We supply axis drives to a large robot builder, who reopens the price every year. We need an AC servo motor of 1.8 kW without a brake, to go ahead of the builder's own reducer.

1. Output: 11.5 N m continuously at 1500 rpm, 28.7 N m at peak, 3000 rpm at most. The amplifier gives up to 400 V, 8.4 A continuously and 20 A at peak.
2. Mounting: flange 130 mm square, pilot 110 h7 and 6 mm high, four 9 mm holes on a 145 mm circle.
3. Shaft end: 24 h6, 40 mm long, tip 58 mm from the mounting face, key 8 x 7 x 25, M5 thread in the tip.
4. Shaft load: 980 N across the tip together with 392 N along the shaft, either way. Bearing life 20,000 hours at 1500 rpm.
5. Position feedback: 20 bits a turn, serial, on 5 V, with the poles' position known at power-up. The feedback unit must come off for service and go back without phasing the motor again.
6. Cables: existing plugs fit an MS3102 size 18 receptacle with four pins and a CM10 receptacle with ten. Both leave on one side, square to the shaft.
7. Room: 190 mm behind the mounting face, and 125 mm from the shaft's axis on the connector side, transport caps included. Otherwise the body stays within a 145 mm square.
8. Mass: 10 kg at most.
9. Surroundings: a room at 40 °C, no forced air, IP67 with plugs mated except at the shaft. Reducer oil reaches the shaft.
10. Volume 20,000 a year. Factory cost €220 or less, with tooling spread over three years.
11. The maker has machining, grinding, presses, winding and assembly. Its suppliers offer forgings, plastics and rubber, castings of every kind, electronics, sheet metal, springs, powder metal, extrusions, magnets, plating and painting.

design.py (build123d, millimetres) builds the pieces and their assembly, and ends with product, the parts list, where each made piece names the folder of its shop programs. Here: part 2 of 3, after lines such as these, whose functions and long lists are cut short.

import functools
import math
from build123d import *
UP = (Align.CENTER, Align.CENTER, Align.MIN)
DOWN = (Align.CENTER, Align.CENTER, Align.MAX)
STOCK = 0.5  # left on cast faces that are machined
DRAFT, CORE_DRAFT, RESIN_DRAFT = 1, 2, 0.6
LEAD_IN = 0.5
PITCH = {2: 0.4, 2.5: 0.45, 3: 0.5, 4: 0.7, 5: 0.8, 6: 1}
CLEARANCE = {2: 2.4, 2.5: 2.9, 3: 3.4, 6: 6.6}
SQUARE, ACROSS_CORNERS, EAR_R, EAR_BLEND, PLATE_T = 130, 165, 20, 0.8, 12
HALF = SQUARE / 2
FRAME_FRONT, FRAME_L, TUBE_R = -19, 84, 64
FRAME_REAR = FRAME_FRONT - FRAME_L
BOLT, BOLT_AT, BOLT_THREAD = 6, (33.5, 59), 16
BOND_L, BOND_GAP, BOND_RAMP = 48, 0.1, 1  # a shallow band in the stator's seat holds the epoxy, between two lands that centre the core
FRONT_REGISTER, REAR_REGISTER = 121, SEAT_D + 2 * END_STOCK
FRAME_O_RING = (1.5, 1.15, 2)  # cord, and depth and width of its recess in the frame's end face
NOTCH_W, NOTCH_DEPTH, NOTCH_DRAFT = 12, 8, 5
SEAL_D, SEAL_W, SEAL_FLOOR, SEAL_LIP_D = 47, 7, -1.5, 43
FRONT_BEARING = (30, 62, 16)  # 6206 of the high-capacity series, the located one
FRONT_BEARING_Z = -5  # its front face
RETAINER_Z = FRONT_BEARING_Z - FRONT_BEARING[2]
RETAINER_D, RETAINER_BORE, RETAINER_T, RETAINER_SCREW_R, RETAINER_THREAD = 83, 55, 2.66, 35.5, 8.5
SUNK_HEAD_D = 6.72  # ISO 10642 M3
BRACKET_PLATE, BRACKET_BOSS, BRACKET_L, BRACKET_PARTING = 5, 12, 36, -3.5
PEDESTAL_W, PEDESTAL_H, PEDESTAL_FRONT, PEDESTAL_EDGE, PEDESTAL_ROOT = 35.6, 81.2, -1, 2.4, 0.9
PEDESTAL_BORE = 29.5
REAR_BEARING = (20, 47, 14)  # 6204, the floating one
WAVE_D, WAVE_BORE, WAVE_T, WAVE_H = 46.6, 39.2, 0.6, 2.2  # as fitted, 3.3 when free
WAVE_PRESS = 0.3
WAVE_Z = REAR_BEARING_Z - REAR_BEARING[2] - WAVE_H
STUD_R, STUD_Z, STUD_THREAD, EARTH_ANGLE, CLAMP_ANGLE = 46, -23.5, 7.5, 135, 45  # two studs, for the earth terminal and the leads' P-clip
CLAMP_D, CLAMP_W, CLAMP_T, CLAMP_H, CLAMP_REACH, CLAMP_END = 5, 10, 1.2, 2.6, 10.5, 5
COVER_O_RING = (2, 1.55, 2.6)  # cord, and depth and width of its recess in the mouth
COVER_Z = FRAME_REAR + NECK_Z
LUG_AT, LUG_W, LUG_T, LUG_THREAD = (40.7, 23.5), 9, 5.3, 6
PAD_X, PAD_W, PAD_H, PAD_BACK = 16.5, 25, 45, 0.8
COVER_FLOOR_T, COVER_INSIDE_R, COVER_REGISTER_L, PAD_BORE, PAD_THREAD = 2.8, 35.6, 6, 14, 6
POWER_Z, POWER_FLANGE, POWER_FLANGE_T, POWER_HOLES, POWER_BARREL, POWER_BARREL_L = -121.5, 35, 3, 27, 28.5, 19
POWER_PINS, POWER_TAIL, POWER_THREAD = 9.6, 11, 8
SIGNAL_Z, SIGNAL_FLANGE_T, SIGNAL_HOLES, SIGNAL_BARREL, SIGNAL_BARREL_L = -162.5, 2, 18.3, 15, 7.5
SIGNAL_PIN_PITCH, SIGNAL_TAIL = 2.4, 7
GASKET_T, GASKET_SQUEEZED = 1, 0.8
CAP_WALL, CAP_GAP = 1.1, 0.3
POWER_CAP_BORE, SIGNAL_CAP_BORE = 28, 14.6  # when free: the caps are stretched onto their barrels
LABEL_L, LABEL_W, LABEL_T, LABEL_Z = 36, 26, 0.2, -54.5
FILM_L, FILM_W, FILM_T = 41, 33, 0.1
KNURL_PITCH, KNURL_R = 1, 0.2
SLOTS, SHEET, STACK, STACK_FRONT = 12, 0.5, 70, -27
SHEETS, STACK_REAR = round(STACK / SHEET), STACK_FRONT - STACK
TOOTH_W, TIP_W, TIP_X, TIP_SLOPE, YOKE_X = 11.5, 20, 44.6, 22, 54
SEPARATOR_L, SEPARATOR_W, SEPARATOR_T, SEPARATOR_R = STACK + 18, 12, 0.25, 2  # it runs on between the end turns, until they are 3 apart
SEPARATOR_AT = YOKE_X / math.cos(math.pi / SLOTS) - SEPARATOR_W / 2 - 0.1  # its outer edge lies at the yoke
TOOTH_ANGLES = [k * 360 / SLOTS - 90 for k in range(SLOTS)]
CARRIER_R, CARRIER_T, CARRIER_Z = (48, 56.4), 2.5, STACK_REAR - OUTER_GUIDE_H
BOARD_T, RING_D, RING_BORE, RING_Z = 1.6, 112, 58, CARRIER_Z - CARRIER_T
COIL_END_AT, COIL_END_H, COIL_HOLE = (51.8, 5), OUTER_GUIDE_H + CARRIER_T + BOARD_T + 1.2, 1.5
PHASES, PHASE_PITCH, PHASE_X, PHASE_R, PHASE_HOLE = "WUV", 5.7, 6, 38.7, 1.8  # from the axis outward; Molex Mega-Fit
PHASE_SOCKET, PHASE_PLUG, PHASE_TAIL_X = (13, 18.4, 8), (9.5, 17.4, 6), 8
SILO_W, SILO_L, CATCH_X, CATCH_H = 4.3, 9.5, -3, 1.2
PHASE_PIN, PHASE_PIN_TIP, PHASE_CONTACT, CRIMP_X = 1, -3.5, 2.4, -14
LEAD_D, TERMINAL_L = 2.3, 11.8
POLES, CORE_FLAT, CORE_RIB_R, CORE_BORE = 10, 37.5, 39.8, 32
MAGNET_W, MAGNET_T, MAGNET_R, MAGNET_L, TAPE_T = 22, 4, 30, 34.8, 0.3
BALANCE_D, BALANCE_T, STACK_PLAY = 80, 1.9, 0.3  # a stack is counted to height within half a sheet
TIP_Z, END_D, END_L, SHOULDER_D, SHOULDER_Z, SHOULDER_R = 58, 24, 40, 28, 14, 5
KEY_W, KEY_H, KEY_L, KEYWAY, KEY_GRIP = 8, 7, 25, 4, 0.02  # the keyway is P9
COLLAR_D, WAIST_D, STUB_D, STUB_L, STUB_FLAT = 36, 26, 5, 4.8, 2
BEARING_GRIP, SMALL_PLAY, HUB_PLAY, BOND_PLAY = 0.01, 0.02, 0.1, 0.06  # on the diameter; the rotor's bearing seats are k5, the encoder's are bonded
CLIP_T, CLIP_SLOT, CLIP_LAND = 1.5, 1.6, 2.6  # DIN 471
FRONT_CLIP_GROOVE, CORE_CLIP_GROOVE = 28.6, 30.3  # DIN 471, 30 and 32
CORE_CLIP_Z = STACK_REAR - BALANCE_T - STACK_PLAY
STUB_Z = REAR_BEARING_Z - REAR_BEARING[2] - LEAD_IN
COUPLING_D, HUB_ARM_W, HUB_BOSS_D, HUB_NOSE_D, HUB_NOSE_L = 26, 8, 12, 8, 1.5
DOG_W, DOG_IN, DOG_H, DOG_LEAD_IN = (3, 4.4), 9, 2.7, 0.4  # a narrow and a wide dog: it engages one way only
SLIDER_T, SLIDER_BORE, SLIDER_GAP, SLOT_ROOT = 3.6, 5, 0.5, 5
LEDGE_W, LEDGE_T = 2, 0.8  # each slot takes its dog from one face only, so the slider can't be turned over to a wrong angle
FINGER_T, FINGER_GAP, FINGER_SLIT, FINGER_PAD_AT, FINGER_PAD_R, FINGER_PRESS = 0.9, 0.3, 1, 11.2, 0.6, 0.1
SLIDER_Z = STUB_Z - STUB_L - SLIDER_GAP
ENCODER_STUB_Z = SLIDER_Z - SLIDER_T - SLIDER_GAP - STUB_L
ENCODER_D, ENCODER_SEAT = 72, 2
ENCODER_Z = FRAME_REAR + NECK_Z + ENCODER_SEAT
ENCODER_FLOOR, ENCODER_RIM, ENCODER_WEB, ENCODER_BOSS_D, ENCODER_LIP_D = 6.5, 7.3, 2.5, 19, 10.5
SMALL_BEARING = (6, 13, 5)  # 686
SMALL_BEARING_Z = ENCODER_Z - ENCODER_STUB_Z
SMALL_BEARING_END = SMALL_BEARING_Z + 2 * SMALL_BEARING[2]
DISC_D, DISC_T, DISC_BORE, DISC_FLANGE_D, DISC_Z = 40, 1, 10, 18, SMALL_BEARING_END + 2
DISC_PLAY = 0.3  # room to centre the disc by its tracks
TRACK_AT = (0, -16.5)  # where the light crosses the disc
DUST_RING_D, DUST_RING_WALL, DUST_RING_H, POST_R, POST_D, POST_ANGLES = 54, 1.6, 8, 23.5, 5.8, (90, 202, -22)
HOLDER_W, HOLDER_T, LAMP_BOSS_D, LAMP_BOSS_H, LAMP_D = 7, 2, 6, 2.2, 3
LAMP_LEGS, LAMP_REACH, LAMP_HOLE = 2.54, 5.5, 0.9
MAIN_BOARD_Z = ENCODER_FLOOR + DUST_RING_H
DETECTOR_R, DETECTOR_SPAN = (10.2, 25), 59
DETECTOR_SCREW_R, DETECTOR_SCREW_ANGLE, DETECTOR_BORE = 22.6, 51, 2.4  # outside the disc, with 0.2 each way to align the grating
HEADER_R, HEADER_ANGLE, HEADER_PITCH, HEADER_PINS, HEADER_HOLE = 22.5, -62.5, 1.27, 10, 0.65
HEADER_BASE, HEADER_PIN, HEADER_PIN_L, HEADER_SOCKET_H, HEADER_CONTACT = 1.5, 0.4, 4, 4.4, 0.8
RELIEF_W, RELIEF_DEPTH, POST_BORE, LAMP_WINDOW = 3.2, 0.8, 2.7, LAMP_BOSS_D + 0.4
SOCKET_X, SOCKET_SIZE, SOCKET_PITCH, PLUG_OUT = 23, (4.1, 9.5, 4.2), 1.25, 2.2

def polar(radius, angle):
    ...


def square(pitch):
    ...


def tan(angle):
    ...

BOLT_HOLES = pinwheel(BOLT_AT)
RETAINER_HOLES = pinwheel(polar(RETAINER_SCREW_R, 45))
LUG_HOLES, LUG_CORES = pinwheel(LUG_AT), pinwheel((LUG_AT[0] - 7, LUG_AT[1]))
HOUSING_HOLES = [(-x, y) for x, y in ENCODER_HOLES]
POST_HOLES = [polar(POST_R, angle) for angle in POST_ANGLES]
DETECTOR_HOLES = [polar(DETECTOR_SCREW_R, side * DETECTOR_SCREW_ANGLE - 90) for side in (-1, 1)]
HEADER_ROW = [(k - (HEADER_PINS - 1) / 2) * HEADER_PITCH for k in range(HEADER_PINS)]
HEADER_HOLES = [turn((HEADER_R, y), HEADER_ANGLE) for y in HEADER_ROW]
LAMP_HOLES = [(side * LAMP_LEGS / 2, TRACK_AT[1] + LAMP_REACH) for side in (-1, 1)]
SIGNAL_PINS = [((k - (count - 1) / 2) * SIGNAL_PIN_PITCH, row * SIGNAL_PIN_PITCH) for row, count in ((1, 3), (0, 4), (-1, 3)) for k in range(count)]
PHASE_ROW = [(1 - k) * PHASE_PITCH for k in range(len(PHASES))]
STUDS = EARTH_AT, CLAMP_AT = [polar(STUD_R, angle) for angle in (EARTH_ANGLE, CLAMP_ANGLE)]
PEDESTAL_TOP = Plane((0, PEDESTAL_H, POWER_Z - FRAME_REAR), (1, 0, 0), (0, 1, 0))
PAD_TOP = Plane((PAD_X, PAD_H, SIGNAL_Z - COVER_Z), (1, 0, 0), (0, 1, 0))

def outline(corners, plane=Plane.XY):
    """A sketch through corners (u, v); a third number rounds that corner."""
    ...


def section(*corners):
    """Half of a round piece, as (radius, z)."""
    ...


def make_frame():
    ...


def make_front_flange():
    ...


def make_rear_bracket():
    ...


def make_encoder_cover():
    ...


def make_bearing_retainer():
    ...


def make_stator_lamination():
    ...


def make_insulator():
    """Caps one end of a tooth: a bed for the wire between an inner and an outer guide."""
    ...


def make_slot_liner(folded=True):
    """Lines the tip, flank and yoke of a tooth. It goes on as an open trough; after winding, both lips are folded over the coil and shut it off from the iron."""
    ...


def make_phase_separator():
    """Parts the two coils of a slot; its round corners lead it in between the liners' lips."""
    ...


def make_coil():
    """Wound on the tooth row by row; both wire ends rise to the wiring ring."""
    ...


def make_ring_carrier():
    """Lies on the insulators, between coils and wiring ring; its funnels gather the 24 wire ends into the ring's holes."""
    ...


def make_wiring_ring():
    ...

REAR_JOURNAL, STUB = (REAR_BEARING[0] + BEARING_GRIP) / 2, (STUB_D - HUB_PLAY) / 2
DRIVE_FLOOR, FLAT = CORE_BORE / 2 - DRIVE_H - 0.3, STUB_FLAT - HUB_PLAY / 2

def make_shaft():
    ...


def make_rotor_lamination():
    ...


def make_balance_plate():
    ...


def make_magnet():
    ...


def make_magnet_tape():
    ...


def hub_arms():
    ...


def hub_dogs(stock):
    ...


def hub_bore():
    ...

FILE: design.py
def make_coupling_hub(stock=0.0):
    """Stock is left on each flank of the dogs."""
    with BuildPart() as hub:
        Cylinder(HUB_NOSE_D / 2, HUB_NOSE_L, align=UP)
        with BuildSketch(Plane.XY.offset(HUB_NOSE_L)):
            add(hub_arms())
        extrude(amount=STUB_L - HUB_NOSE_L)
        extrude(hub_dogs(stock), DOG_H)
        chamfer(hub.edges().filter_by(Axis.X).group_by(Axis.Z)[-1], DOG_LEAD_IN + stock)
        extrude(hub_bore(), STUB_L, mode=Mode.SUBTRACT)
        Cone(STUB_D / 2 + 0.3, STUB_FLAT - 0.1, STUB_D / 2 + 0.4 - STUB_FLAT, align=UP, mode=Mode.SUBTRACT)
    return hub.part


def slider_slots():
    """The two slots along x, which take the motor's dogs from above: a rigid flank with its ledge at +y, and a spring finger at -y."""
    with BuildPart() as slots:
        for way, width in zip((-1, 1), DOG_W):
            root, rim, flank, finger = way * SLOT_ROOT, way * (COUPLING_D / 2 + 1), width / 2, -width / 2 - FINGER_GAP
            slit = finger - FINGER_T
            with BuildSketch():
                add(outline([(root, flank, 0.8), (rim, flank), (rim, finger), (root, finger, 0.5)]))
                add(outline([(root, slit, 0.45), (rim, slit), (rim, slit - FINGER_SLIT), (root, slit - FINGER_SLIT, 0.45)]))
                with Locations((way * FINGER_PAD_AT, FINGER_PRESS - flank - FINGER_PAD_R)):
                    Circle(FINGER_PAD_R, mode=Mode.SUBTRACT)
            extrude(amount=SLIDER_T)
            extrude(outline([(root, flank), (rim, flank), (rim, flank - LEDGE_W), (root, flank - LEDGE_W)]), LEDGE_T, mode=Mode.SUBTRACT)
    return slots.part


def make_coupling_slider():
    """Both faces are alike: the encoder's slots are the motor's, turned over about a diagonal."""
    with BuildPart() as slider:
        Cylinder(COUPLING_D / 2, SLIDER_T, align=UP)
        Hole(SLIDER_BORE / 2)
        with Locations(Pos(0, 0, 0), Pos(0, 0, SLIDER_T) * Rot(180, 0, 90)):
            add(slider_slots(), mode=Mode.SUBTRACT)
    return slider.part


@functools.cache
def housing_casting():
    """The encoder housing as it leaves the die, which parts at the top of its rim."""
    rim, top, web_z, boss = ENCODER_D / 2 + STOCK, ENCODER_RIM + STOCK, ENCODER_FLOOR - ENCODER_WEB, ENCODER_BOSS_D / 2
    nose, seat, lip = SMALL_BEARING_Z - 1.5, SMALL_BEARING[1] / 2 - STOCK, ENCODER_LIP_D / 2 - STOCK
    with BuildPart() as housing:
        revolve(section((lip - 0.2, nose), (boss - 0.4, nose), (boss, web_z, 1), (rim - 3.5, web_z, 1), (rim - 3.2, -STOCK), (rim - 0.2, -STOCK), (rim, top),
                        (DUST_RING_D / 2 - 0.3, top), (DUST_RING_D / 2 - 0.6, ENCODER_FLOOR + STOCK, 0.6), (boss + 0.7, ENCODER_FLOOR + STOCK, 0.8), (boss + 0.4, SMALL_BEARING_END + STOCK),
                        (seat + 0.2, SMALL_BEARING_END + STOCK), (seat - 0.3, SMALL_BEARING_Z + STOCK, 0.5), (lip, SMALL_BEARING_Z + STOCK)), Axis.Z)
        for holes, r, foot in ((HOUSING_HOLES, 3.3, -STOCK), (POST_HOLES[:1], 2.8, 1)):
            with Locations(*[(*hole, foot) for hole in holes]):
                Cone(r, r + 0.3, web_z + 1 - foot, align=UP)
        with BuildSketch(Plane.XY.offset(web_z + 1)):  # each detector screw shares a boss with its neighbouring post
            for post, screw in zip(POST_HOLES[1:], DETECTOR_HOLES):
                SlotCenterPoint((Vector(post) + Vector(screw)) / 2, post, 6)
        extrude(amount=-web_z, taper=4)
    return housing.part


# The rim's front half centres the housing in the bracket, its rear half the cover
HOUSING_REGISTER, COVER_PILOT, RIM_STEP = ENCODER_D / 2 - 0.04, ENCODER_D / 2 - 0.15, ENCODER_RIM / 2
HOUSING_RIM = [(HOUSING_REGISTER - LEAD_IN, 0), (HOUSING_REGISTER, LEAD_IN), (HOUSING_REGISTER, RIM_STEP - 0.3), (COVER_PILOT, RIM_STEP), (COVER_PILOT, ENCODER_RIM - LEAD_IN), (COVER_PILOT - LEAD_IN, ENCODER_RIM)]
SMALL_SEAT = [(SMALL_BEARING[1] / 2 + 0.3, SMALL_BEARING_END), (SMALL_BEARING[1] / 2 + 0.01, SMALL_BEARING_END - 0.3), (SMALL_BEARING[1] / 2 + 0.01, SMALL_BEARING_Z, 0.2), (ENCODER_LIP_D / 2, SMALL_BEARING_Z)]
RING_REGISTER_R = DUST_RING_D / 2 + 0.15


def make_encoder_housing():
    boss, nose = ENCODER_BOSS_D / 2, SMALL_BEARING_Z - 1
    with BuildPart() as housing:
        add(housing_casting())
        revolve(section((ENCODER_LIP_D / 2, nose), (boss + 2, nose), (boss + 2, 0), *HOUSING_RIM, (RING_REGISTER_R, ENCODER_RIM), (RING_REGISTER_R, ENCODER_FLOOR),
                        (boss, ENCODER_FLOOR), (boss, SMALL_BEARING_END), *SMALL_SEAT), Axis.Z, mode=Mode.INTERSECT)
        for holes, d in ((HOUSING_HOLES, CLEARANCE[3]), (POST_HOLES, 2.5), (DETECTOR_HOLES, 2)):
            with Locations(*holes):
                Hole(d / 2)
        with BuildSketch(Plane.XY.offset(ENCODER_FLOOR)):  # keeps the header's solder joints off the metal
            with PolarLocations(HEADER_R, 1, HEADER_ANGLE):
                SlotCenterToCenter((HEADER_PINS - 1) * HEADER_PITCH, RELIEF_W, rotation=90)
        extrude(amount=-RELIEF_DEPTH, mode=Mode.SUBTRACT)
    return housing.part


SMALL_JOURNAL, DISC_SPIGOT = (SMALL_BEARING[0] - SMALL_PLAY) / 2, (DISC_BORE - DISC_PLAY) / 2
ENCODER_SHAFT_END, ENCODER_STUB_ROOT = DISC_Z + DISC_T + LEAD_IN, SMALL_BEARING_Z + 0.3
ENCODER_SHAFT_FRONT = [(STUB - 0.3, SMALL_BEARING_Z - STUB_L), (STUB, SMALL_BEARING_Z - STUB_L + 0.5), (STUB, ENCODER_STUB_ROOT, 0.2), (SMALL_JOURNAL - 0.2, ENCODER_STUB_ROOT), (SMALL_JOURNAL, ENCODER_STUB_ROOT + 0.4),
                       (SMALL_JOURNAL, SMALL_BEARING_END, 0.2), (HUB_NOSE_D / 2, SMALL_BEARING_END), (HUB_NOSE_D / 2, SMALL_BEARING_END + 0.5, 0.2), (DISC_FLANGE_D / 2, SMALL_BEARING_END + 0.5)]
ENCODER_SHAFT_REAR = [(DISC_SPIGOT - 0.3, ENCODER_SHAFT_END), (DISC_SPIGOT, ENCODER_SHAFT_END - 0.3), (DISC_SPIGOT, DISC_Z, 0.1), (DISC_FLANGE_D / 2, DISC_Z)]


def make_encoder_shaft():
    with BuildPart() as shaft:
        revolve(section((0, SMALL_BEARING_Z - STUB_L), *ENCODER_SHAFT_FRONT, *ENCODER_SHAFT_REAR[::-1], (0, ENCODER_SHAFT_END)), Axis.Z)
        with Locations((FLAT, 0, ENCODER_STUB_ROOT)):
            Box(STUB_D, STUB_D, 2 * STUB_L, align=(Align.MIN, Align.CENTER, Align.MAX), mode=Mode.SUBTRACT)  # driven by the coupling hub
    return shaft.part


def make_dust_ring():
    """Closes the room between housing and main board, and holds the emitter over the disc."""
    r, lean = DUST_RING_D / 2, DUST_RING_H * tan(RESIN_DRAFT)
    with BuildPart() as ring:
        revolve(section((r - DUST_RING_WALL + lean, 0), (r - lean, 0), (r, DUST_RING_H), (r - DUST_RING_WALL, DUST_RING_H)), Axis.Z)
        with Locations(*POST_HOLES):
            Cone(POST_D / 2 - lean, POST_D / 2, DUST_RING_H, align=UP)
        fillet([root for root in ring.edges(Select.NEW) if 1 < root.center().Z < DUST_RING_H - 1], 0.6)
        with Locations(*POST_HOLES):
            Cone(CLEARANCE[2.5] / 2 + lean, CLEARANCE[2.5] / 2, DUST_RING_H, align=UP, mode=Mode.SUBTRACT)
        with BuildSketch(Plane.XY.offset(DUST_RING_H)):
            with Locations(TRACK_AT):
                Circle(HOLDER_W / 2)
                Rectangle(HOLDER_W, r, align=(Align.CENTER, Align.MAX))
            Circle(r - DUST_RING_WALL / 2, mode=Mode.INTERSECT)
        extrude(amount=-HOLDER_T)
        with Locations((*TRACK_AT, DUST_RING_H)):
            Cone(LAMP_BOSS_D / 2, LAMP_BOSS_D / 2 - 0.1, LAMP_BOSS_H, align=UP)
        with Locations((*TRACK_AT, DUST_RING_H - HOLDER_T)):
            Cone(LAMP_D / 2 + 0.1, LAMP_D / 2 + 0.03, HOLDER_T + LAMP_BOSS_H, align=UP, mode=Mode.SUBTRACT)
    return ring.part


def make_detector_board():
    with BuildPart() as board:
        with BuildSketch() as sector:
            Circle(DETECTOR_R[1])
            Circle(DETECTOR_R[0], mode=Mode.SUBTRACT)
            Polygon((0, 0), *[polar(DUST_RING_D, side * DETECTOR_SPAN - 90) for side in (-1, 0, 1)], align=None, mode=Mode.INTERSECT)
            fillet(sector.vertices(), 1)
            for holes, d in ((DETECTOR_HOLES, DETECTOR_BORE), (HEADER_HOLES, HEADER_HOLE)):
                with Locations(*holes):
                    Circle(d / 2, mode=Mode.SUBTRACT)
        extrude(amount=BOARD_T)
    return board.part


def make_main_board():
    with BuildPart() as board:
        with BuildSketch():
            Circle(DUST_RING_D / 2)
            for holes, d in ((POST_HOLES, POST_BORE), (HEADER_HOLES, HEADER_HOLE), (LAMP_HOLES, LAMP_HOLE), ([TRACK_AT], LAMP_WINDOW)):
                with Locations(*holes):
                    Circle(d / 2, mode=Mode.SUBTRACT)
        extrude(amount=BOARD_T)
    return board.part


# ---------------------------------------------------------------- bought parts
def make_code_disc():
    with BuildPart() as disc:
        revolve(section((DISC_BORE / 2 + 0.15, 0), (DISC_D / 2, 0), (DISC_D / 2, DISC_T), (DISC_BORE / 2, DISC_T), (DISC_BORE / 2, 0.15)), Axis.Z)
    return disc.part


def make_photodiode_array():
    with BuildPart() as array:
        Box(4, 4, 0.9, align=UP)
        Box(3, 3, 2.1, align=UP)  # its glass grating
    return array.part


def make_emitter():
    """The flange lies on z = 0 and the lens points down; the legs are bent over into the main board."""
    with BuildPart() as lamp:
        revolve(section((0, 1), (1.9, 1), (1.9, 0), (LAMP_D / 2, 0), (LAMP_D / 2, -4.1, 1.4), (0, -4.1)), Axis.Z)
        for x, _ in LAMP_HOLES:
            with BuildLine(Plane.YZ.offset(x)) as leg:
                FilletPolyline((0, 0.5), (0, 2.6), (LAMP_REACH, 2.6), (LAMP_REACH, -3), radius=0.8)
            with BuildSketch(Plane.XY.offset(0.5)):
                with Locations((x, 0)):
                    Rectangle(0.5, 0.5)
            sweep(path=leg.line)
    return lamp.part


def make_stacking_header():
    with BuildPart() as header:
        Box(2.1, HEADER_PINS * HEADER_PITCH, HEADER_BASE, align=UP)
        with GridLocations(0, HEADER_PITCH, 1, HEADER_PINS):
            Box(HEADER_PIN, HEADER_PIN, HEADER_BASE, align=UP, mode=Mode.SUBTRACT)
    return header.part


def make_stacking_pin():
    with BuildPart() as pin:
        Box(HEADER_PIN, HEADER_PIN, HEADER_BASE + HEADER_PIN_L, align=UP)
        Box(HEADER_PIN, HEADER_PIN, BOARD_T + 0.2, align=DOWN)
    return pin.part


def make_stacking_socket():
    """Hangs under the main board, from z = 0."""
    with BuildPart() as socket:
        Box(1.8, HEADER_PINS * HEADER_PITCH + 0.4, HEADER_SOCKET_H, align=DOWN)
        with GridLocations(0, HEADER_PITCH, 1, HEADER_PINS):
            Box(HEADER_CONTACT, HEADER_CONTACT, HEADER_SOCKET_H, align=DOWN, mode=Mode.SUBTRACT)
    return socket.part


def make_stacking_contact():
    with BuildPart() as contact:
        Box(HEADER_CONTACT, HEADER_CONTACT, HEADER_SOCKET_H, align=DOWN)
        Box(HEADER_PIN, HEADER_PIN, BOARD_T + 0.8, align=UP)
        with Locations((0, 0, -HEADER_SOCKET_H)):
            Box(HEADER_PIN, HEADER_PIN, HEADER_PIN_L, align=UP, mode=Mode.SUBTRACT)
    return contact.part


def make_harness_socket():
    deep, wide, high = SOCKET_SIZE
    with BuildPart() as socket:
        Box(deep, wide, high, align=UP)
        with Locations((0.6, 0, 0.6)):
            Box(deep, wide - 1.9, high - 1.2, align=UP, mode=Mode.SUBTRACT)
        with Locations((0.6, 2, high - 0.7)):
            Box(deep, 1, 0.4, align=UP, mode=Mode.SUBTRACT)  # keyway
    return socket.part


def make_harness_plug():
    deep, wide, high = SOCKET_SIZE
    with BuildPart() as plug:
        with Locations((0.6 - deep / 2, 0, 0.585)):
            Box(deep - 0.6 + PLUG_OUT, wide - 1.87, high - 1.17, align=(Align.MIN, Align.CENTER, Align.MIN))
        with Locations((0.6 - deep / 2, 2, high - 0.7)):
            Box(deep - 0.6 + PLUG_OUT, 0.9, 0.35, align=(Align.MIN, Align.CENTER, Align.MIN))  # key
    return plug.part


def silos(width):
    """The three contact silos of the phase plug; the outer one has two corners cut off, which key it."""
    half, middle, cut = width / 2, PHASE_SOCKET[2] / 2, 1
    with BuildSketch(Plane.YZ.offset(-PHASE_SOCKET[0] / 2)) as sketch:
        with Locations(*[(y, middle) for y in PHASE_ROW[:-1]]):
            Rectangle(width, width)
        with Locations((PHASE_ROW[-1], middle)):
            Polygon((-half, half), (-half, cut - half), (cut - half, -half), (half - cut, -half), (half, cut - half), (half, half), align=None)
    return sketch.sketch


def make_phase_socket():
    """Stands on the board at z = 0, with its mouth toward -x and the latch's catch on top."""
    deep, wide, high = PHASE_SOCKET
    with BuildPart() as socket:
        Box(deep, wide, high, align=UP)
        extrude(silos(SILO_W + 0.1), SILO_L + 0.5, dir=(1, 0, 0), mode=Mode.SUBTRACT)
        extrude(outline([(CATCH_X - 2.5, high), (CATCH_X, high), (CATCH_X, high + CATCH_H), (CATCH_X - 0.4, high + CATCH_H)], Plane.XZ), 1.5, both=True)
        with Locations(*[(0, y, high / 2) for y in PHASE_ROW]):
            Box(deep, PHASE_PIN, PHASE_PIN, mode=Mode.SUBTRACT)
    return socket.part


def make_phase_pin():
    """In the socket's frame; its tail is bent down through the board."""
    half, middle, foot = PHASE_PIN / 2, PHASE_SOCKET[2] / 2, -BOARD_T - 1
    side = [(PHASE_PIN_TIP, middle + half), (PHASE_TAIL_X + half, middle + half, PHASE_PIN), (PHASE_TAIL_X + half, foot), (PHASE_TAIL_X - half, foot), (PHASE_TAIL_X - half, middle - half), (PHASE_PIN_TIP, middle - half)]
    with BuildPart() as pin:
        extrude(outline(side, Plane.XZ), half, both=True)
    return pin.part


def make_phase_plug():
    """In the socket's frame, pushed home and latched."""
    (deep, wide, high), mouth, top = PHASE_PLUG, -PHASE_SOCKET[0] / 2, PHASE_SOCKET[2] + CATCH_H + 0.1
    root, barb = mouth - deep + 1, CATCH_X + 0.05
    latch = [(root, PHASE_SOCKET[2] / 2), (root, top + 1), (barb + 2, top + 1), (barb + 2, top), (barb + 0.8, top - 0.7), (barb, top - 0.7), (barb, top), (root + 1.5, top), (root + 1.5, PHASE_SOCKET[2] / 2)]
    with BuildPart() as plug:
        with Locations((mouth - deep / 2, 0, PHASE_SOCKET[2] / 2)):
            Box(deep, wide, high)
        extrude(silos(SILO_W), SILO_L, dir=(1, 0, 0))
        extrude(outline(latch, Plane.XZ), 2, both=True)
        with Locations(*[(mouth, y, PHASE_SOCKET[2] / 2) for y in PHASE_ROW]):
            Box(deep + SILO_L + 1, PHASE_CONTACT, PHASE_CONTACT, mode=Mode.SUBTRACT)
    return plug.part


def make_phase_contact():
    """In the socket's frame: a box round the pin, crimped to its lead at the far end."""
    front, along = SILO_L - PHASE_SOCKET[0] / 2 - 1, (Align.MAX, Align.CENTER, Align.CENTER)
    with BuildPart() as contact:
        with Locations((front, 0, PHASE_SOCKET[2] / 2)):
            Box(front - CRIMP_X, PHASE_CONTACT, PHASE_CONTACT, align=along)
            Box(front - PHASE_PIN_TIP + 0.5, PHASE_PIN, PHASE_PIN, align=along, mode=Mode.SUBTRACT)
    return contact.part


def make_lead_clamp():
    """A P-clip, closed: its screw stands on the z axis, and the leads run along y at -x."""
    r, bend, upper = (CLAMP_D + CLAMP_T) / 2, 1 + CLAMP_T / 2, CLAMP_H - CLAMP_T / 2
    centre = (-CLAMP_REACH, r + CLAMP_T / 2)
    fall = math.degrees(math.asin((centre[1] - upper - bend) / (r + bend)))
    foot = polar(r + bend, fall)[0] - CLAMP_REACH
    with BuildPart() as clamp:
        with BuildLine(Plane.XZ) as band:
            Line((CLAMP_END, CLAMP_T / 2), (-CLAMP_REACH, CLAMP_T / 2))
            CenterArc(centre, r, -90, -270 - fall)
            CenterArc((foot, upper + bend), bend, 180 - fall, 90 + fall)
            Line((foot, upper), (CLAMP_END, upper))
        with BuildSketch(Plane((CLAMP_END, 0, CLAMP_T / 2), (0, 1, 0), (-1, 0, 0))):
            Rectangle(CLAMP_W, CLAMP_T)
        sweep(path=band.line)
        Hole(4.4 / 2)
        fillet(clamp.edges().filter_by(Axis.Z).group_by(Axis.X)[-1], 0.4 * CLAMP_W)
    return clamp.part


def make_inner_ring(bore, outside, width):
    r, rim, edge = bore / 2, bore / 2 + 0.16 * (outside - bore), 0.05 * width
    with BuildPart() as ring:
        revolve(section((r, edge), (r + edge, 0), (rim, 0), (rim, width), (r + edge, width), (r, width - edge)), Axis.Z)
        with Locations((0, 0, width / 2)):
            Torus((bore + outside) / 4, 0.15 * (outside - bore) + 0.02, mode=Mode.SUBTRACT)  # raceway
    return ring.part


def make_outer_ring(bore, outside, width):
    r, rim, shield, edge = outside / 2, outside / 2 - 0.16 * (outside - bore), bore / 2 + 0.16 * (outside - bore) + 0.05, 0.05 * width
    with BuildPart() as ring:
        revolve(section((r, edge), (r - edge, 0), (rim, 0), (rim, edge), (shield, edge), (shield, width - edge), (rim, width - edge), (rim, width), (r - edge, width), (r, width - edge)), Axis.Z)
        revolve(section((0, 2 * edge), (rim, 2 * edge), (rim, width - 2 * edge), (0, width - 2 * edge)), Axis.Z, mode=Mode.SUBTRACT)
        with Locations((0, 0, width / 2)):
            Torus((bore + outside) / 4, 0.15 * (outside - bore))
    return ring.part


def make_shaft_seal():
    """Its closed back lies on z = 0, toward the bearing; the sprung lip faces the load and its oil. Grease is packed between the two lips."""
    r, room, w = SHOULDER_D / 2, (SEAL_D - SHOULDER_D) / 2, SEAL_W
    case = [(0.93, 0), (1, 0.1), (1, 0.9), (0.93, 1), (0.8, 1), (0.77, 0.95), (0.77, 0.28)]
    lip = [(0.3, 0.28), (0.25, 0.42), (0.3, 0.56), (0.3, 0.76), (0.36, 0.8), (0.36, 0.88), (0.3, 0.95), (0.23, 0.95), (0, 0.72), (0.205, 0.28), (0, 0.18), (0, 0.12), (0.22, 0.04), (0.22, 0)]
    with BuildPart() as seal:
        revolve(section(*[(r + a * room, b * w) for a, b in case], *[(r + a * w, b * w) for a, b in lip]), Axis.Z)
        with Locations((0, 0, 0.66 * w)):
            Torus(r + 0.34 * w, 0.07 * w)  # garter spring
    return seal.part


def make_o_ring(bore, o_ring):
    cord = o_ring[0]
    with BuildPart() as ring:
        Torus((bore + cord) / 2, cord / 2)
    return ring.part


def make_wave_washer():
    wave = (WAVE_H + WAVE_PRESS - WAVE_T) / 2
    rims = [Edge.make_spline([(*polar(d / 2, a), wave + wave * math.cos(math.radians(3 * a))) for a in range(0, 360, 10)], periodic=True) for d in (WAVE_BORE, WAVE_D)]
    with BuildPart() as washer:
        extrude(Face.make_surface_from_curves(*rims), amount=WAVE_T, dir=(0, 0, 1))
    return washer.part


def make_circlip(groove, back, lug, wide, gap, eye):
    """DIN 471, as it sits in its groove, with the gap at -y."""
    inner, across = groove / 2, (gap + wide) / 2
    with BuildPart() as ring:
        with BuildSketch() as flat:
            with Locations((0, 0.2 * back)):
                Circle(inner + 0.8 * back)
            with Locations((-across, -0.6 * inner), (across, -0.6 * inner)):
                Rectangle(wide, inner + lug, align=(Align.CENTER, Align.MAX))
            Circle(inner + lug, mode=Mode.INTERSECT)
            Circle(inner, mode=Mode.SUBTRACT)
            Rectangle(gap, inner + 2 * lug, align=(Align.CENTER, Align.MAX), mode=Mode.SUBTRACT)
            fillet(flat.vertices(), 0.15 * back)
            down = math.sqrt((inner + lug - eye) ** 2 - across**2)
            with Locations((-across, -down), (across, -down)):
                Circle(eye / 2, mode=Mode.SUBTRACT)
        extrude(amount=CLIP_T)
    return ring.part


def make_key():
    with BuildPart() as key:
        Box(KEY_L, KEY_W, KEY_H, align=UP)
        chamfer(key.edges(), 0.3)
    return key.part


def shank(d, length):
    return [(d / 2, 0.6 * PITCH[d] - length), (d / 2 - 0.6 * PITCH[d], -length), (0, -length)]


def make_cap_screw(d, length):
    head, key = {3: (5.5, 2.5), 6: (10, 5)}[d]
    with BuildPart() as screw:
        revolve(section((0, d), (head / 2, d, 0.12 * d), (head / 2, 0), (d / 2, 0), *shank(d, length)), Axis.Z)
        with BuildSketch(Plane.XY.offset(d)):
            RegularPolygon(key / 2, 6, major_radius=False)
        extrude(amount=-0.55 * d, mode=Mode.SUBTRACT)
        with BuildSketch(Plane.XY.offset(d)):
            with PolarLocations(head / 2, round(math.pi * head / KNURL_PITCH)):
                RegularPolygon(KNURL_R, 4)
        extrude(amount=-0.85 * d, mode=Mode.SUBTRACT)
    return screw.part


def make_sunk_screw(length):
    with BuildPart() as screw:
        revolve(section((0, 0), (SUNK_HEAD_D / 2, 0), (3 / 2, (3 - SUNK_HEAD_D) / 2), *shank(3, length)), Axis.Z)
        with BuildSketch():
            RegularPolygon(1, 6, major_radius=False)
        extrude(amount=-1.3, mode=Mode.SUBTRACT)
    return screw.part


def make_pan_screw(d, length):
    head, high = {2: (4, 1.6), 2.5: (5, 2.1), 3: (5.6, 2.4), 4: (8, 3.1)}[d]
    with BuildPart() as screw:
        revolve(section((0, high), (head / 2, high, 0.55 * high), (head / 2, 0), (d / 2, 0), *shank(d, length)), Axis.Z)
        for plane in (Plane.XZ, Plane.YZ):
            extrude(outline([(-0.55 * d, high), (0.55 * d, high), (0.15 * d, 0.3 * high), (-0.15 * d, 0.3 * high)], plane), 0.11 * d, both=True, mode=Mode.SUBTRACT)
    return screw.part


def make_washer(bore, outside, thickness, split=False):
    with BuildPart() as washer:
        Cylinder(outside / 2, thickness, align=UP)
        Hole(bore / 2)
        if split:
            with Locations(Location((outside / 2, 0, thickness / 2), (30, 0, 0))):
                Box(outside / 2, 0.3, 4 * thickness, mode=Mode.SUBTRACT)
    return washer.part


def make_earth_terminal():
    with BuildPart() as terminal:
        with BuildSketch():
            Circle(8.5 / 2)
            Rectangle(7.6, 3.4, align=(Align.MIN, Align.CENTER))
            Circle(4.3 / 2, mode=Mode.SUBTRACT)
        extrude(amount=0.8)
        with BuildSketch(Plane.YZ.offset(7)):
            with Locations((0, 2)):
                Circle(2)
                Circle(1.2, mode=Mode.SUBTRACT)
        extrude(amount=TERMINAL_L - 7)
    return terminal.part


def make_receptacle_shell(flange, thick, holes, screw, barrel, length, tail):
    """The flange's underside lies on z = 0; a key in the barrel turns the plug the right way."""
    with BuildPart() as shell:
        with BuildSketch():
            RectangleRounded(flange, flange, 3)
            with Locations(*square(holes)):
                Circle(screw / 2 + 0.1, mode=Mode.SUBTRACT)
        extrude(amount=thick)
        revolve(section((0, -tail / 2), (0.43 * barrel, -tail / 2), (0.43 * barrel, 0), (barrel / 2, 0), (barrel / 2, thick + length - LEAD_IN), (barrel / 2 - LEAD_IN, thick + length), (0, thick + length)), Axis.Z)
        Hole(0.39 * barrel)
        Cylinder(0.42 * barrel, thick, align=UP, mode=Mode.SUBTRACT)  # holds the insert
        with Locations((0, 0.39 * barrel, thick + length / 3)):
            Box(0.08 * barrel, 0.06 * barrel, length / 2, align=UP)
    return shell.part


def make_receptacle_insert(thick, barrel, length, tail, pins, pin_d):
    with BuildPart() as insert:
        with Locations((0, 0, -tail / 2)):
            Cylinder(0.39 * barrel, tail / 2 + thick + length / 3, align=UP)
        Cylinder(0.42 * barrel, thick, align=UP)
        with Locations(*pins):
            Hole(pin_d / 2)
            Cylinder(0.9 * pin_d, pin_d, align=UP, mode=Mode.SUBTRACT)
    return insert.part


def make_contact(pin_d, top, tail):
    """A pin with a collar in the insert and a solder cup behind it."""
    r, cup = pin_d / 2, 0.75 * pin_d
    with BuildPart() as contact:
        revolve(section((0, top), (r, top, 0.8 * r), (r, -tail / 2), (cup, -tail / 2), (cup, -tail), (0.7 * cup, -tail), (0.7 * cup, -0.7 * tail), (0, -0.7 * tail)), Axis.Z)
        Cylinder(0.9 * pin_d, pin_d, align=UP)
    return contact.part

def make_flange_gasket(flange, holes, screw, bore):
    with BuildPart() as gasket:
        with BuildSketch():
            RectangleRounded(flange - 0.4, flange - 0.4, 3)
            Circle(bore / 2, mode=Mode.SUBTRACT)
            with Locations(*square(holes)):
                Circle(screw / 2 + 0.1, mode=Mode.SUBTRACT)
        extrude(amount=GASKET_T)
    return gasket.part


def make_dust_cap(barrel, bore, length, dome):
    """Dipped vinyl: a sleeve that ends in a dome with a drip at its tip."""
    top = length - CAP_GAP
    with BuildPart() as cap:
        for r, rise, mode in ((barrel / 2 + CAP_WALL, dome, Mode.ADD), (bore / 2, dome - 1.4 * CAP_WALL, Mode.SUBTRACT)):
            with BuildSketch(Plane.XZ):
                with BuildLine():
                    Polyline((0, top + rise), (0, 0), (r, 0), (r, top - 0.4))
                    Spline((r, top - 0.4), (0.72 * r, top + 0.6 * rise), (0.2 * r, top + 0.88 * rise), (0, top + rise), tangents=[(0, 1), (-1, 0.1)])
                make_face()
            revolve(axis=Axis.Z, mode=mode)
        with Locations((0, 0, top + dome - 0.4)):
            Cone(0.07 * barrel, 0.02 * barrel, 0.4 + 0.03 * barrel, align=UP)
    return cap.part


def sticker(length, width, thickness, corner):
    """A patch on top of the frame's tube."""
    with BuildPart() as patch:
        with BuildSketch():
            Circle(TUBE_R + thickness)
            Circle(TUBE_R, mode=Mode.SUBTRACT)
        extrude(amount=length / 2, both=True)
        with BuildSketch(Plane.ZX):
            RectangleRounded(length, width, corner)
        extrude(amount=SQUARE, mode=Mode.INTERSECT)
    return patch.part


def make_rating_label():
    return sticker(LABEL_L, LABEL_W, LABEL_T, 1.5)


def make_label_film():
    """Clear; it covers the label and sticks to the frame all round it."""
    with BuildPart() as film:
        add(sticker(FILM_L, FILM_W, LABEL_T + FILM_T, 1))
        add(make_rating_label(), mode=Mode.SUBTRACT)
    return film.part


if __name__ == "__main__":
    MOTOR = Location(Plane((0, 0, HALF), (0, 1, 0), (1, 0, 0)))
    OVER = Rot(0, 180, 0)

    def station(z, at=(0, 0)):
        return MOTOR * Pos(*at, z)

    BRACKET, COVER, ENCODER = station(FRAME_REAR), station(COVER_Z), station(ENCODER_Z) * OVER
    POWER = BRACKET * Location(PEDESTAL_TOP.offset(GASKET_SQUEEZED))
    SIGNAL = COVER * Location(PAD_TOP.offset(GASKET_SQUEEZED))
    EARTH = BRACKET * Pos(*EARTH_AT, STUD_Z) * Rot(0, 0, EARTH_ANGLE - 90)
    CLAMP = BRACKET * Pos(*CLAMP_AT, STUD_Z) * Rot(0, 0, CLAMP_ANGLE)
    RING = station(RING_Z) * OVER
    PLUG = RING * Pos(PHASE_X, -PHASE_R, BOARD_T)
    HEADER = ENCODER * Rot(0, 0, HEADER_ANGLE) * Pos(HEADER_R, 0)
    SOCKET = ENCODER * Pos(SOCKET_X, 0, MAIN_BOARD_Z + BOARD_T)
    TEETH = [station(STACK_FRONT - STACK / 2) * Rot(0, 0, angle) for angle in TOOTH_ANGLES]
    SQUEEZE = Pos(0, 0, -(GASKET_T + GASKET_SQUEEZED) / 2)

    stator_lamination, rotor_lamination, balance_plate, magnet = make_stator_lamination(), make_rotor_lamination(), make_balance_plate(), make_magnet()
    insulator, slot_liner, phase_separator, coil, coupling_hub = make_insulator(), make_slot_liner(), make_phase_separator(), make_coil(), make_coupling_hub()
    small_inner, small_outer = make_inner_ring(*SMALL_BEARING), make_outer_ring(*SMALL_BEARING)
    frame_screw, cover_screw, encoder_screw, retainer_screw = make_cap_screw(BOLT, 25), make_cap_screw(3, 10), make_cap_screw(3, 12), make_sunk_screw(10)
    power_screw, signal_screw, board_screw, detector_screw = make_pan_screw(3, 12), make_pan_screw(2.5, 8), make_pan_screw(2.5, 14), make_pan_screw(2, 6)
    power_washer, power_spring_washer = make_washer(3.2, 6, 0.5), make_washer(3.1, 6.2, 0.8, split=True)
    phase_pin, phase_contact, stacking_pin, stacking_contact = make_phase_pin(), make_phase_contact(), make_stacking_pin(), make_stacking_contact()
    power_contact, signal_contact = make_contact(2.4, POWER_BARREL_L, POWER_TAIL), make_contact(1, SIGNAL_BARREL_L + 1, SIGNAL_TAIL)

    assembly = Compound(children=[
        station(FRAME_FRONT) * make_frame(),  # Frame-1
        MOTOR * make_front_flange(),  # Front flange-1
        BRACKET * make_rear_bracket(),  # Rear bracket-1
        COVER * make_encoder_cover(),  # Encoder cover-1
        station(COVER_Z - COVER_O_RING[1] / 2) * make_o_ring(ENCODER_D, COVER_O_RING),  # Cover O-ring-1
        station(LABEL_Z) * make_rating_label(),  # Rating label-1
        station(LABEL_Z) * make_label_film(),  # Label film-1
        *[station(-NOTCH_DEPTH, hole) * frame_screw for hole in BOLT_HOLES],  # Frame screw
        *[station(FRAME_REAR - BRACKET_BOSS, hole) * OVER * frame_screw for hole in BOLT_HOLES],  # Frame screw
        *[station(COVER_Z - LUG_T, hole) * OVER * cover_screw for hole in LUG_HOLES],  # Cover screw
        station(FRAME_FRONT - FRAME_O_RING[1] / 2) * make_o_ring(FRONT_REGISTER, FRAME_O_RING),  # Front O-ring-1
        station(FRAME_REAR + FRAME_O_RING[1] / 2) * make_o_ring(REAR_REGISTER, FRAME_O_RING),  # Rear O-ring-1
        station(SEAL_FLOOR) * make_shaft_seal(),  # Shaft seal-1
        station(RETAINER_Z) * make_outer_ring(*FRONT_BEARING),  # Front bearing outer ring-1
        station(RETAINER_Z) * make_inner_ring(*FRONT_BEARING),  # Front bearing inner ring-1
        station(RETAINER_Z) * OVER * make_bearing_retainer(),  # Bearing retainer-1
        *[station(RETAINER_Z - RETAINER_T, hole) * OVER * retainer_screw for hole in RETAINER_HOLES],  # Retainer screw
        station(WAVE_Z + WAVE_H) * make_outer_ring(*REAR_BEARING),  # Rear bearing outer ring-1
        station(WAVE_Z + WAVE_H) * make_inner_ring(*REAR_BEARING),  # Rear bearing inner ring-1
        station(WAVE_Z - WAVE_PRESS / 2) * make_wave_washer(),  # Wave washer-1
        *[tooth * Pos(0, 0, k * SHEET - STACK / 2) * stator_lamination for tooth in TEETH for k in range(SHEETS)],  # Stator lamination
        *[tooth * Rot(end, 0, 0) * Pos(0, 0, STACK / 2) * insulator for tooth in TEETH for end in (0, 180)],  # Insulator
        *[tooth * Rot(side, 0, 0) * Pos(0, 0, TOOTH_W / 2) * slot_liner for tooth in TEETH for side in (-90, 90)],  # Slot liner
        *[tooth * coil for tooth in TEETH],  # Coil
        *[tooth * Rot(0, 0, 180 / SLOTS) * Rot(90, 0, 0) * Pos(SEPARATOR_AT, 0, -SEPARATOR_T / 2) * phase_separator for tooth in TEETH],  # Phase separator
        station(CARRIER_Z) * OVER * make_ring_carrier(),  # Ring carrier-1
        RING * make_wiring_ring(),  # Wiring ring-1
        PLUG * make_phase_socket(),  # Phase socket-1
        *[PLUG * Pos(0, y) * phase_pin for y in PHASE_ROW],  # Phase pin
        PLUG * make_phase_plug(),  # Phase plug-1
        *[PLUG * Pos(0, y) * phase_contact for y in PHASE_ROW],  # Phase contact
        CLAMP * make_lead_clamp(),  # Lead clamp-1
        CLAMP * Pos(0, 0, CLAMP_H) * make_washer(4.3, 9, 0.8),  # Clamp washer-1
        CLAMP * Pos(0, 0, CLAMP_H + 0.8) * make_pan_screw(4, 10),  # Clamp screw-1
        MOTOR * make_shaft(),  # Shaft-1
        Pos(TIP_Z - KEY_L / 2, 0, HALF + END_D / 2 - KEYWAY) * make_key(),  # Key-1
        *[station(STACK_FRONT - (k + 1) * SHEET) * rotor_lamination for k in range(SHEETS)],  # Rotor lamination
        *[station(z) * balance_plate for z in (STACK_FRONT, STACK_REAR - BALANCE_T)],  # Balance plate
        *[station(STACK_FRONT - STACK / 2 - row * MAGNET_L) * Rot(0, 0, k * 360 / POLES) * Pos(CORE_FLAT, 0) * magnet for row in range(2) for k in range(POLES)],  # Magnet
        station(STACK_REAR) * make_magnet_tape(),  # Magnet tape-1
        station(FRONT_BEARING_Z) * make_circlip(FRONT_CLIP_GROOVE, 3.5, 5, 4, 4.2, 2),  # Bearing circlip-1
        station(CORE_CLIP_Z - CLIP_T) * make_circlip(CORE_CLIP_GROOVE, 3.6, 5.2, 5, 4.7, 2.5),  # Core circlip-1
        station(STUB_Z) * OVER * coupling_hub,  # Coupling hub-1
        station(ENCODER_STUB_Z) * Rot(0, 0, 90) * coupling_hub,  # Coupling hub-2
        station(SLIDER_Z - SLIDER_T) * make_coupling_slider(),  # Coupling slider-1
        ENCODER * make_encoder_housing(),  # Encoder housing-1
        *[ENCODER * Pos(*hole, ENCODER_RIM) * encoder_screw for hole in HOUSING_HOLES],  # Encoder screw
        *[ENCODER * Pos(0, 0, SMALL_BEARING_Z + k * SMALL_BEARING[2]) * small_outer for k in range(2)],  # Encoder bearing outer ring
        *[ENCODER * Pos(0, 0, SMALL_BEARING_Z + k * SMALL_BEARING[2]) * small_inner for k in range(2)],  # Encoder bearing inner ring
        ENCODER * make_encoder_shaft(),  # Encoder shaft-1
        ENCODER * Pos(0, 0, DISC_Z) * make_code_disc(),  # Code disc-1
        ENCODER * Pos(0, 0, ENCODER_FLOOR) * make_detector_board(),  # Detector board-1
        ENCODER * Pos(*TRACK_AT, ENCODER_FLOOR + BOARD_T) * make_photodiode_array(),  # Photodiode array-1
        HEADER * Pos(0, 0, ENCODER_FLOOR + BOARD_T) * make_stacking_header(),  # Stacking header-1
        *[HEADER * Pos(0, y, ENCODER_FLOOR + BOARD_T) * stacking_pin for y in HEADER_ROW],  # Stacking pin
        HEADER * Pos(0, 0, MAIN_BOARD_Z) * make_stacking_socket(),  # Stacking socket-1
        *[HEADER * Pos(0, y, MAIN_BOARD_Z) * stacking_contact for y in HEADER_ROW],  # Stacking contact
        *[ENCODER * Pos(*hole, ENCODER_FLOOR + BOARD_T) * detector_screw for hole in DETECTOR_HOLES],  # Detector screw
        ENCODER * Pos(0, 0, ENCODER_FLOOR) * make_dust_ring(),  # Dust ring-1
        ENCODER * Pos(0, 0, MAIN_BOARD_Z) * make_main_board(),  # Main board-1
        *[ENCODER * Pos(*hole, MAIN_BOARD_Z + BOARD_T) * board_screw for hole in POST_HOLES],  # Board screw
        ENCODER * Pos(*TRACK_AT, MAIN_BOARD_Z + LAMP_BOSS_H) * make_emitter(),  # Emitter-1
        SOCKET * make_harness_socket(),  # Harness socket-1
        SOCKET * make_harness_plug(),  # Harness plug-1
        EARTH * make_earth_terminal(),  # Earth terminal-1
        EARTH * Pos(0, 0, 0.8) * make_washer(4.1, 7.6, 0.9, split=True),  # Earth washer-1
        EARTH * Pos(0, 0, 1.7) * make_pan_screw(4, 8),  # Earth screw-1
        POWER * SQUEEZE * make_flange_gasket(POWER_FLANGE, POWER_HOLES, 3, PEDESTAL_BORE),  # Power gasket-1
        POWER * make_receptacle_shell(POWER_FLANGE, POWER_FLANGE_T, POWER_HOLES, 3, POWER_BARREL, POWER_BARREL_L, POWER_TAIL),  # Power receptacle-1
        POWER * make_receptacle_insert(POWER_FLANGE_T, POWER_BARREL, POWER_BARREL_L, POWER_TAIL, square(POWER_PINS), 2.4),  # Power insert-1
        *[POWER * Pos(*pin) * power_contact for pin in square(POWER_PINS)],  # Power contact
        *[POWER * Pos(*hole, POWER_FLANGE_T) * power_washer for hole in square(POWER_HOLES)],  # Power washer
        *[POWER * Pos(*hole, POWER_FLANGE_T + 0.5) * power_spring_washer for hole in square(POWER_HOLES)],  # Power spring washer
        *[POWER * Pos(*hole, POWER_FLANGE_T + 1.3) * power_screw for hole in square(POWER_HOLES)],  # Power screw
        POWER * Pos(0, 0, POWER_FLANGE_T + CAP_GAP) * make_dust_cap(POWER_BARREL, POWER_CAP_BORE, POWER_BARREL_L, 7),  # Power cap-1
        SIGNAL * SQUEEZE * make_flange_gasket(PAD_W, SIGNAL_HOLES, 2.5, PAD_BORE),  # Signal gasket-1
        SIGNAL * make_receptacle_shell(PAD_W, SIGNAL_FLANGE_T, SIGNAL_HOLES, 2.5, SIGNAL_BARREL, SIGNAL_BARREL_L, SIGNAL_TAIL),  # Signal receptacle-1
        SIGNAL * make_receptacle_insert(SIGNAL_FLANGE_T, SIGNAL_BARREL, SIGNAL_BARREL_L, SIGNAL_TAIL, SIGNAL_PINS, 1),  # Signal insert-1
        *[SIGNAL * Pos(*pin) * signal_contact for pin in SIGNAL_PINS],  # Signal contact
        *[SIGNAL * Pos(*hole, SIGNAL_FLANGE_T) * signal_screw for hole in square(SIGNAL_HOLES)],  # Signal screw
        SIGNAL * Pos(0, 0, SIGNAL_FLANGE_T + CAP_GAP) * make_dust_cap(SIGNAL_BARREL, SIGNAL_CAP_BORE, SIGNAL_BARREL_L, 2.4),  # Signal cap-1
    ])

    def copies(piece, first, last):
        return [f"{piece}-{k}" for k in range(first, last + 1)]

    def stack(tooth):
        return copies("Stator lamination", tooth * SHEETS + 1, (tooth + 1) * SHEETS)

    def pair(piece, tooth):
        return copies(piece, 2 * tooth + 1, 2 * tooth + 2)

    def put(names, way=None, travel=0):
        return {"put": [names] if isinstance(names, str) else names} | ({"from": list(way), "travel": travel} if way else {})

    def radial(angle):
        return (0, *polar(1, angle))

    def lead(d, finish, *way):
        """A wire through (point, direction) pairs in the motor's frame."""
        return {"d": d, "finish": finish, "through": [["stator", [z, x, y + HALF], [dz, dx, dy]] for (x, y, z), (dx, dy, dz) in way]}

    def cup(pin):
        return pin[0], PEDESTAL_H + GASKET_SQUEEZED - POWER_TAIL, POWER_Z - pin[1]

    def heading(angle):
        return Vector(polar(1, angle))

    def phase_lead(phase, contact, lane, finish):
        """Down the pedestal, through the P-clip and round the bearing boss to the plug. No loop is needed: held off and turned a quarter back, the bracket leaves 60 mm to reach the plug."""
        x, y, z = cup(square(POWER_PINS)[contact])
        out, forward = polar(LEAD_D / math.sqrt(3), lane)  # its place in the bundle
        r, level, along = STUD_R - CLAMP_REACH + out, FRAME_REAR + STUD_Z + CLAMP_T + CLAMP_D / 2 + forward, heading(CLAMP_ANGLE - 90)
        plug = Vector(PHASE_SOCKET[0] / 2 + PHASE_PLUG[0] - PHASE_X, PHASE_ROW[PHASES.index(phase)] - PHASE_R, RING_Z - BOARD_T - PHASE_SOCKET[2] / 2)
        return lead(LEAD_D, finish, ((x, y, z), (0, -1, 0)), ((x, COIL_END_AT[0], level + 2 * forward), (0, -1, 0)),
                    *[(Vector(*polar(r, CLAMP_ANGLE), level) + along * (way * CLAMP_W / 2), along) for way in (-1, 1)],
                    ((r + 2, 0, level), (0, -1, 0)), (plug, (-1, 0, 0)), ((-CRIMP_X - PHASE_X, plug.Y, plug.Z), (-1, 0, 0)))

    def earth_lead():
        """From its terminal up the pedestal."""
        out = heading(EARTH_ANGLE - 90)
        return lead(LEAD_D, "green plastic", (Vector(*EARTH_AT, FRAME_REAR + STUD_Z + 2) + out * TERMINAL_L, out), (cup(square(POWER_PINS)[1]), (0, 1, 0)))

    def signal_lead(core, pin, finish):
        """From the plug, round the dust ring and up to the receptacle; the long way leaves room to lift the cover."""
        r, face, y = 30.7 + 0.9 * core, SOCKET_X + SOCKET_SIZE[0] / 2 + PLUG_OUT, (2 - core) * SOCKET_PITCH
        z = ENCODER_Z - MAIN_BOARD_Z - BOARD_T - SOCKET_SIZE[2] / 2
        x_pin, z_pin, tail = PAD_X + SIGNAL_PINS[pin - 1][0], SIGNAL_Z - SIGNAL_PINS[pin - 1][1], PAD_H + GASKET_SQUEEZED - SIGNAL_TAIL
        arc = [((*polar(r - drop, angle), z), (*polar(1, angle - 90), 0)) for angle, drop in ((168, 0), (140, 0), (115, 1), (90, 2))]
        return lead(0.8, finish, ((-face, y, z), (-1, 0, 0)), *arc, ((x_pin - 5, r - 2.5, z_pin), (1, 0, 0)), ((x_pin, tail, z_pin), (0, 1, 0)))

    FORWARD, BACK, TOP = (1, 0, 0), (-1, 0, 0), (0, 0, 1)
    ROTOR_SHEETS, MAGNETS = copies("Rotor lamination", 1, SHEETS), copies("Magnet", 1, 2 * POLES)
    PAINT, BLACK_SCREW, BRIGHT = "black paint", "blackened steel", "zinc steel"
    MS, CM10 = "sealed receptacle CE05-2A18-10PD, to MS3102 size 18, 4 pins, 500 V, 23 A", "receptacle CM10-R10P, 10 pins, 100 V, 3 A"
    BEARING_6206, BEARING_6204, BEARING_686 = (f"deep groove ball bearing {size}" for size in ("HR6206-ZZ, 30 x 62 x 16, high capacity, C 23.3 kN", "6204-ZZ, 20 x 47 x 14", "686-ZZ P5, 6 x 13 x 5, of a preloaded pair"))
    MEGA_FIT_HEADER, MEGA_FIT_PLUG = (f"{half} Molex Mega-Fit, 1 x 3, 5.7 mm pitch, 600 V, 23 A, 120 C" for half in ("right-angle board header", "keyed and latched crimp plug"))
    STACKING_HEADER, STACKING_SOCKET = (f"board stacking {half}, 1x10, 1.27 mm pitch, 1 A, 125 C" for half in ("header, pins 4 long", "socket, 4.4 high"))
    BOND_AT, ON_LAND = [0, SHEETS // 2, SHEETS - 1], round((STACK - BOND_L) / 4 / SHEET)

    product = {
        "name": "AC servo motor 1.8 kW, 130 mm flange",
        "yearly": 20000,
        "pieces": {
            # the pilot, the mounting face and all fits are masked and stay bright under the one finish named
            "Frame": {"folder": "frame", "material": "aluminium 6063-T6", "finish": PAINT},
            "Front flange": {"folder": "front_flange", "material": "aluminium A380", "finish": PAINT},
            "Rear bracket": {"folder": "rear_bracket", "material": "aluminium A380", "finish": PAINT},
            "Encoder cover": {"folder": "encoder_cover", "material": "aluminium A380", "finish": PAINT},
            "Bearing retainer": {"folder": "bearing_retainer", "material": "structural steel S355", "finish": BRIGHT},
            "Stator lamination": {"folder": "stator_lamination", "material": "electrical steel M400-50A", "finish": "steel"},
            "Insulator": {"folder": "insulator", "material": "PBT-GF30 V0", "finish": "#e6dcc0 plastic"},
            "Slot liner": {"folder": "slot_liner", "material": "PET", "finish": "#f0ead8 plastic", "flexible": True, "set": True},
            "Phase separator": {"folder": "phase_separator", "material": "PET", "finish": "#f0ead8 plastic", "flexible": True},
            "Ring carrier": {"folder": "ring_carrier", "material": "PBT-GF30 V0", "finish": "#e6dcc0 plastic"},
            "Wiring ring": {"folder": "wiring_ring", "material": "FR4", "finish": "green plastic"},
            "Shaft": {"folder": "shaft", "material": "steel C45", "finish": "bright steel"},
            "Rotor lamination": {"folder": "rotor_lamination", "material": "electrical steel M400-50A", "finish": "steel"},
            "Balance plate": {"folder": "balance_plate", "material": "stainless steel 304", "finish": "stainless steel"},
            "Coupling hub": {"folder": "coupling_hub", "material": "sintered steel", "finish": "steel"},
            "Coupling slider": {"folder": "coupling_slider", "material": "PPS-GF40", "finish": "#8a6a3c plastic"},
            "Encoder housing": {"folder": "encoder_housing", "material": "aluminium A380", "finish": "aluminium"},
            "Encoder shaft": {"folder": "encoder_shaft", "material": "stainless steel 303", "finish": "stainless steel"},
            "Dust ring": {"folder": "dust_ring", "material": "PBT-GF30", "finish": "black plastic"},
            "Detector board": {"folder": "detector_board", "material": "FR4", "finish": "green plastic"},
            "Main board": {"folder": "main_board", "material": "FR4", "finish": "green plastic"},
            "Coil": {"bought": "enamelled copper winding wire 1.18 mm, grade 2, 200 C, 6.8 m wound as a coil of 34 turns, 400 V, 8.4 A", "material": "copper", "finish": "copper", "grams": 67},
            "Magnet": {"bought": "neodymium magnet N45SH, loaf segment 34.8 x 22 x 4, nickel plated", "material": "neodymium", "finish": "nickel", "grams": 19},
            "Magnet tape": {"bought": "glass-fibre banding tape, epoxy impregnated, 0.3 thick", "material": "glass fibre", "finish": "#e8dfb8 plastic", "grams": 9.5},
            "Front bearing outer ring": {"bought": BEARING_6206, "material": "bearing steel 100Cr6", "finish": "bright steel", "grams": 135},
            "Front bearing inner ring": {"bought": BEARING_6206, "material": "bearing steel 100Cr6", "finish": "bright steel", "grams": 65},
            "Rear bearing outer ring": {"bought": BEARING_6204, "material": "bearing steel 100Cr6", "finish": "bright steel", "grams": 74},
            "Rear bearing inner ring": {"bought": BEARING_6204, "material": "bearing steel 100Cr6", "finish": "bright steel", "grams": 32},
            "Encoder bearing outer ring": {"bought": BEARING_686, "material": "bearing steel 100Cr6", "finish": "bright steel", "grams": 1.9},
            "Encoder bearing inner ring": {"bought": BEARING_686, "material": "bearing steel 100Cr6", "finish": "bright steel", "grams": 0.8},
            "Wave washer": {"bought": "wave spring washer for bearing 6204, 46.6 x 39.2 x 0.6, free height 3.3, 90 N at 2.2", "material": "spring steel", "finish": "bright steel", "grams": 2.3, "flexible": True},
            "Shaft seal": {"bought": "rotary shaft seal 28 x 47 x 7, type AS, fkm", "material": "rubber", "finish": "black rubber", "grams": 15},
            "Front O-ring": {"bought": "ORING 121x1.5"},
            "Rear O-ring": {"bought": "ORING 122x1.5"},
            "Cover O-ring": {"bought": "ORING 72x2"},
            "Bearing circlip": {"bought": "shaft circlip DIN 471 30 x 1.5, groove 28.6 x 1.6", "material": "spring steel", "finish": "blackened spring steel", "grams": 3.2},
            "Core circlip": {"bought": "shaft circlip DIN 471 32 x 1.5, groove 30.3 x 1.6", "material": "spring steel", "finish": "blackened spring steel", "grams": 3.5},
            "Key": {"bought": "square-ended parallel key DIN6885 B 8 x 7 x 25, steel C45", "material": "steel C45", "finish": "bright steel", "grams": 11},
            "Code disc": {"bought": "glass code disc 40 x 10 x 1, etched chrome, 2048 lines, index, centring ring, and U, V, W tracks for 10 poles", "material": "glass", "finish": "clear", "grams": 3},
            "Photodiode array": {"bought": "phased photodiode array with grating and amplifiers, differential sine and cosine, index, U, V and W, DFN-12, 3.3 V, 125 C", "material": "epoxy", "finish": "black plastic", "grams": 0.1},
            "Emitter": {"bought": "collimated point-source infrared LED 3 mm, 850 nm, 20 mA, 125 C, formed leads", "material": "epoxy", "finish": "clear", "grams": 0.2},
            "Stacking header": {"bought": STACKING_HEADER, "material": "LCP", "finish": "black plastic", "grams": 0.06},
            "Stacking pin": {"bought": STACKING_HEADER, "material": "brass", "finish": "gold", "grams": 0.01},
            "Stacking socket": {"bought": STACKING_SOCKET, "material": "LCP", "finish": "black plastic", "grams": 0.12},
            "Stacking contact": {"bought": STACKING_SOCKET, "material": "phosphor bronze", "finish": "gold", "grams": 0.02},
            "Harness socket": {"bought": "board socket JST GH SM05B, 5 pins, 50 V, 1 A, 105 C", "material": "pa6", "finish": "#efe8d6 plastic", "grams": 0.2},
            "Harness plug": {"bought": "cable plug JST GHR-05V, 5 contacts, 50 V, 1 A, 105 C", "material": "pbt", "finish": "white plastic", "grams": 0.2},
            "Phase socket": {"bought": MEGA_FIT_HEADER, "material": "LCP", "finish": "black plastic", "grams": 2.3},
            "Phase pin": {"bought": MEGA_FIT_HEADER, "material": "copper", "finish": "tin", "grams": 0.2},
            "Phase plug": {"bought": MEGA_FIT_PLUG, "material": "pa66", "finish": "white plastic", "grams": 1.5},
            "Phase contact": {"bought": MEGA_FIT_PLUG, "material": "copper", "finish": "tin", "grams": 0.6},
            "Lead clamp": {"bought": "heat-stabilised nylon P-clip 5 mm, 10 wide, M4, 125 C", "material": "pa66", "finish": "black plastic", "grams": 0.6, "flexible": True},
            "Power receptacle": {"bought": MS, "material": "aluminium", "finish": PAINT, "grams": 22},
            "Power insert": {"bought": MS, "material": "phenolic", "finish": "black plastic", "grams": 8},
            "Power contact": {"bought": MS, "material": "brass", "finish": "silver", "grams": 1.3},
            "Signal receptacle": {"bought": CM10, "material": "zinc", "finish": PAINT, "grams": 14},
            "Signal insert": {"bought": CM10, "material": "pbt", "finish": "black plastic", "grams": 1.5},
            "Signal contact": {"bought": CM10, "material": "brass", "finish": "gold", "grams": 0.15},
            "Power gasket": {"bought": "flange gasket for a size 18 receptacle, 1 thick, NBR", "material": "rubber NBR", "finish": "black rubber", "grams": 0.7},
            "Signal gasket": {"bought": "flange gasket for a CM10 receptacle, 1 thick, NBR", "material": "rubber NBR", "finish": "black rubber", "grams": 0.5},
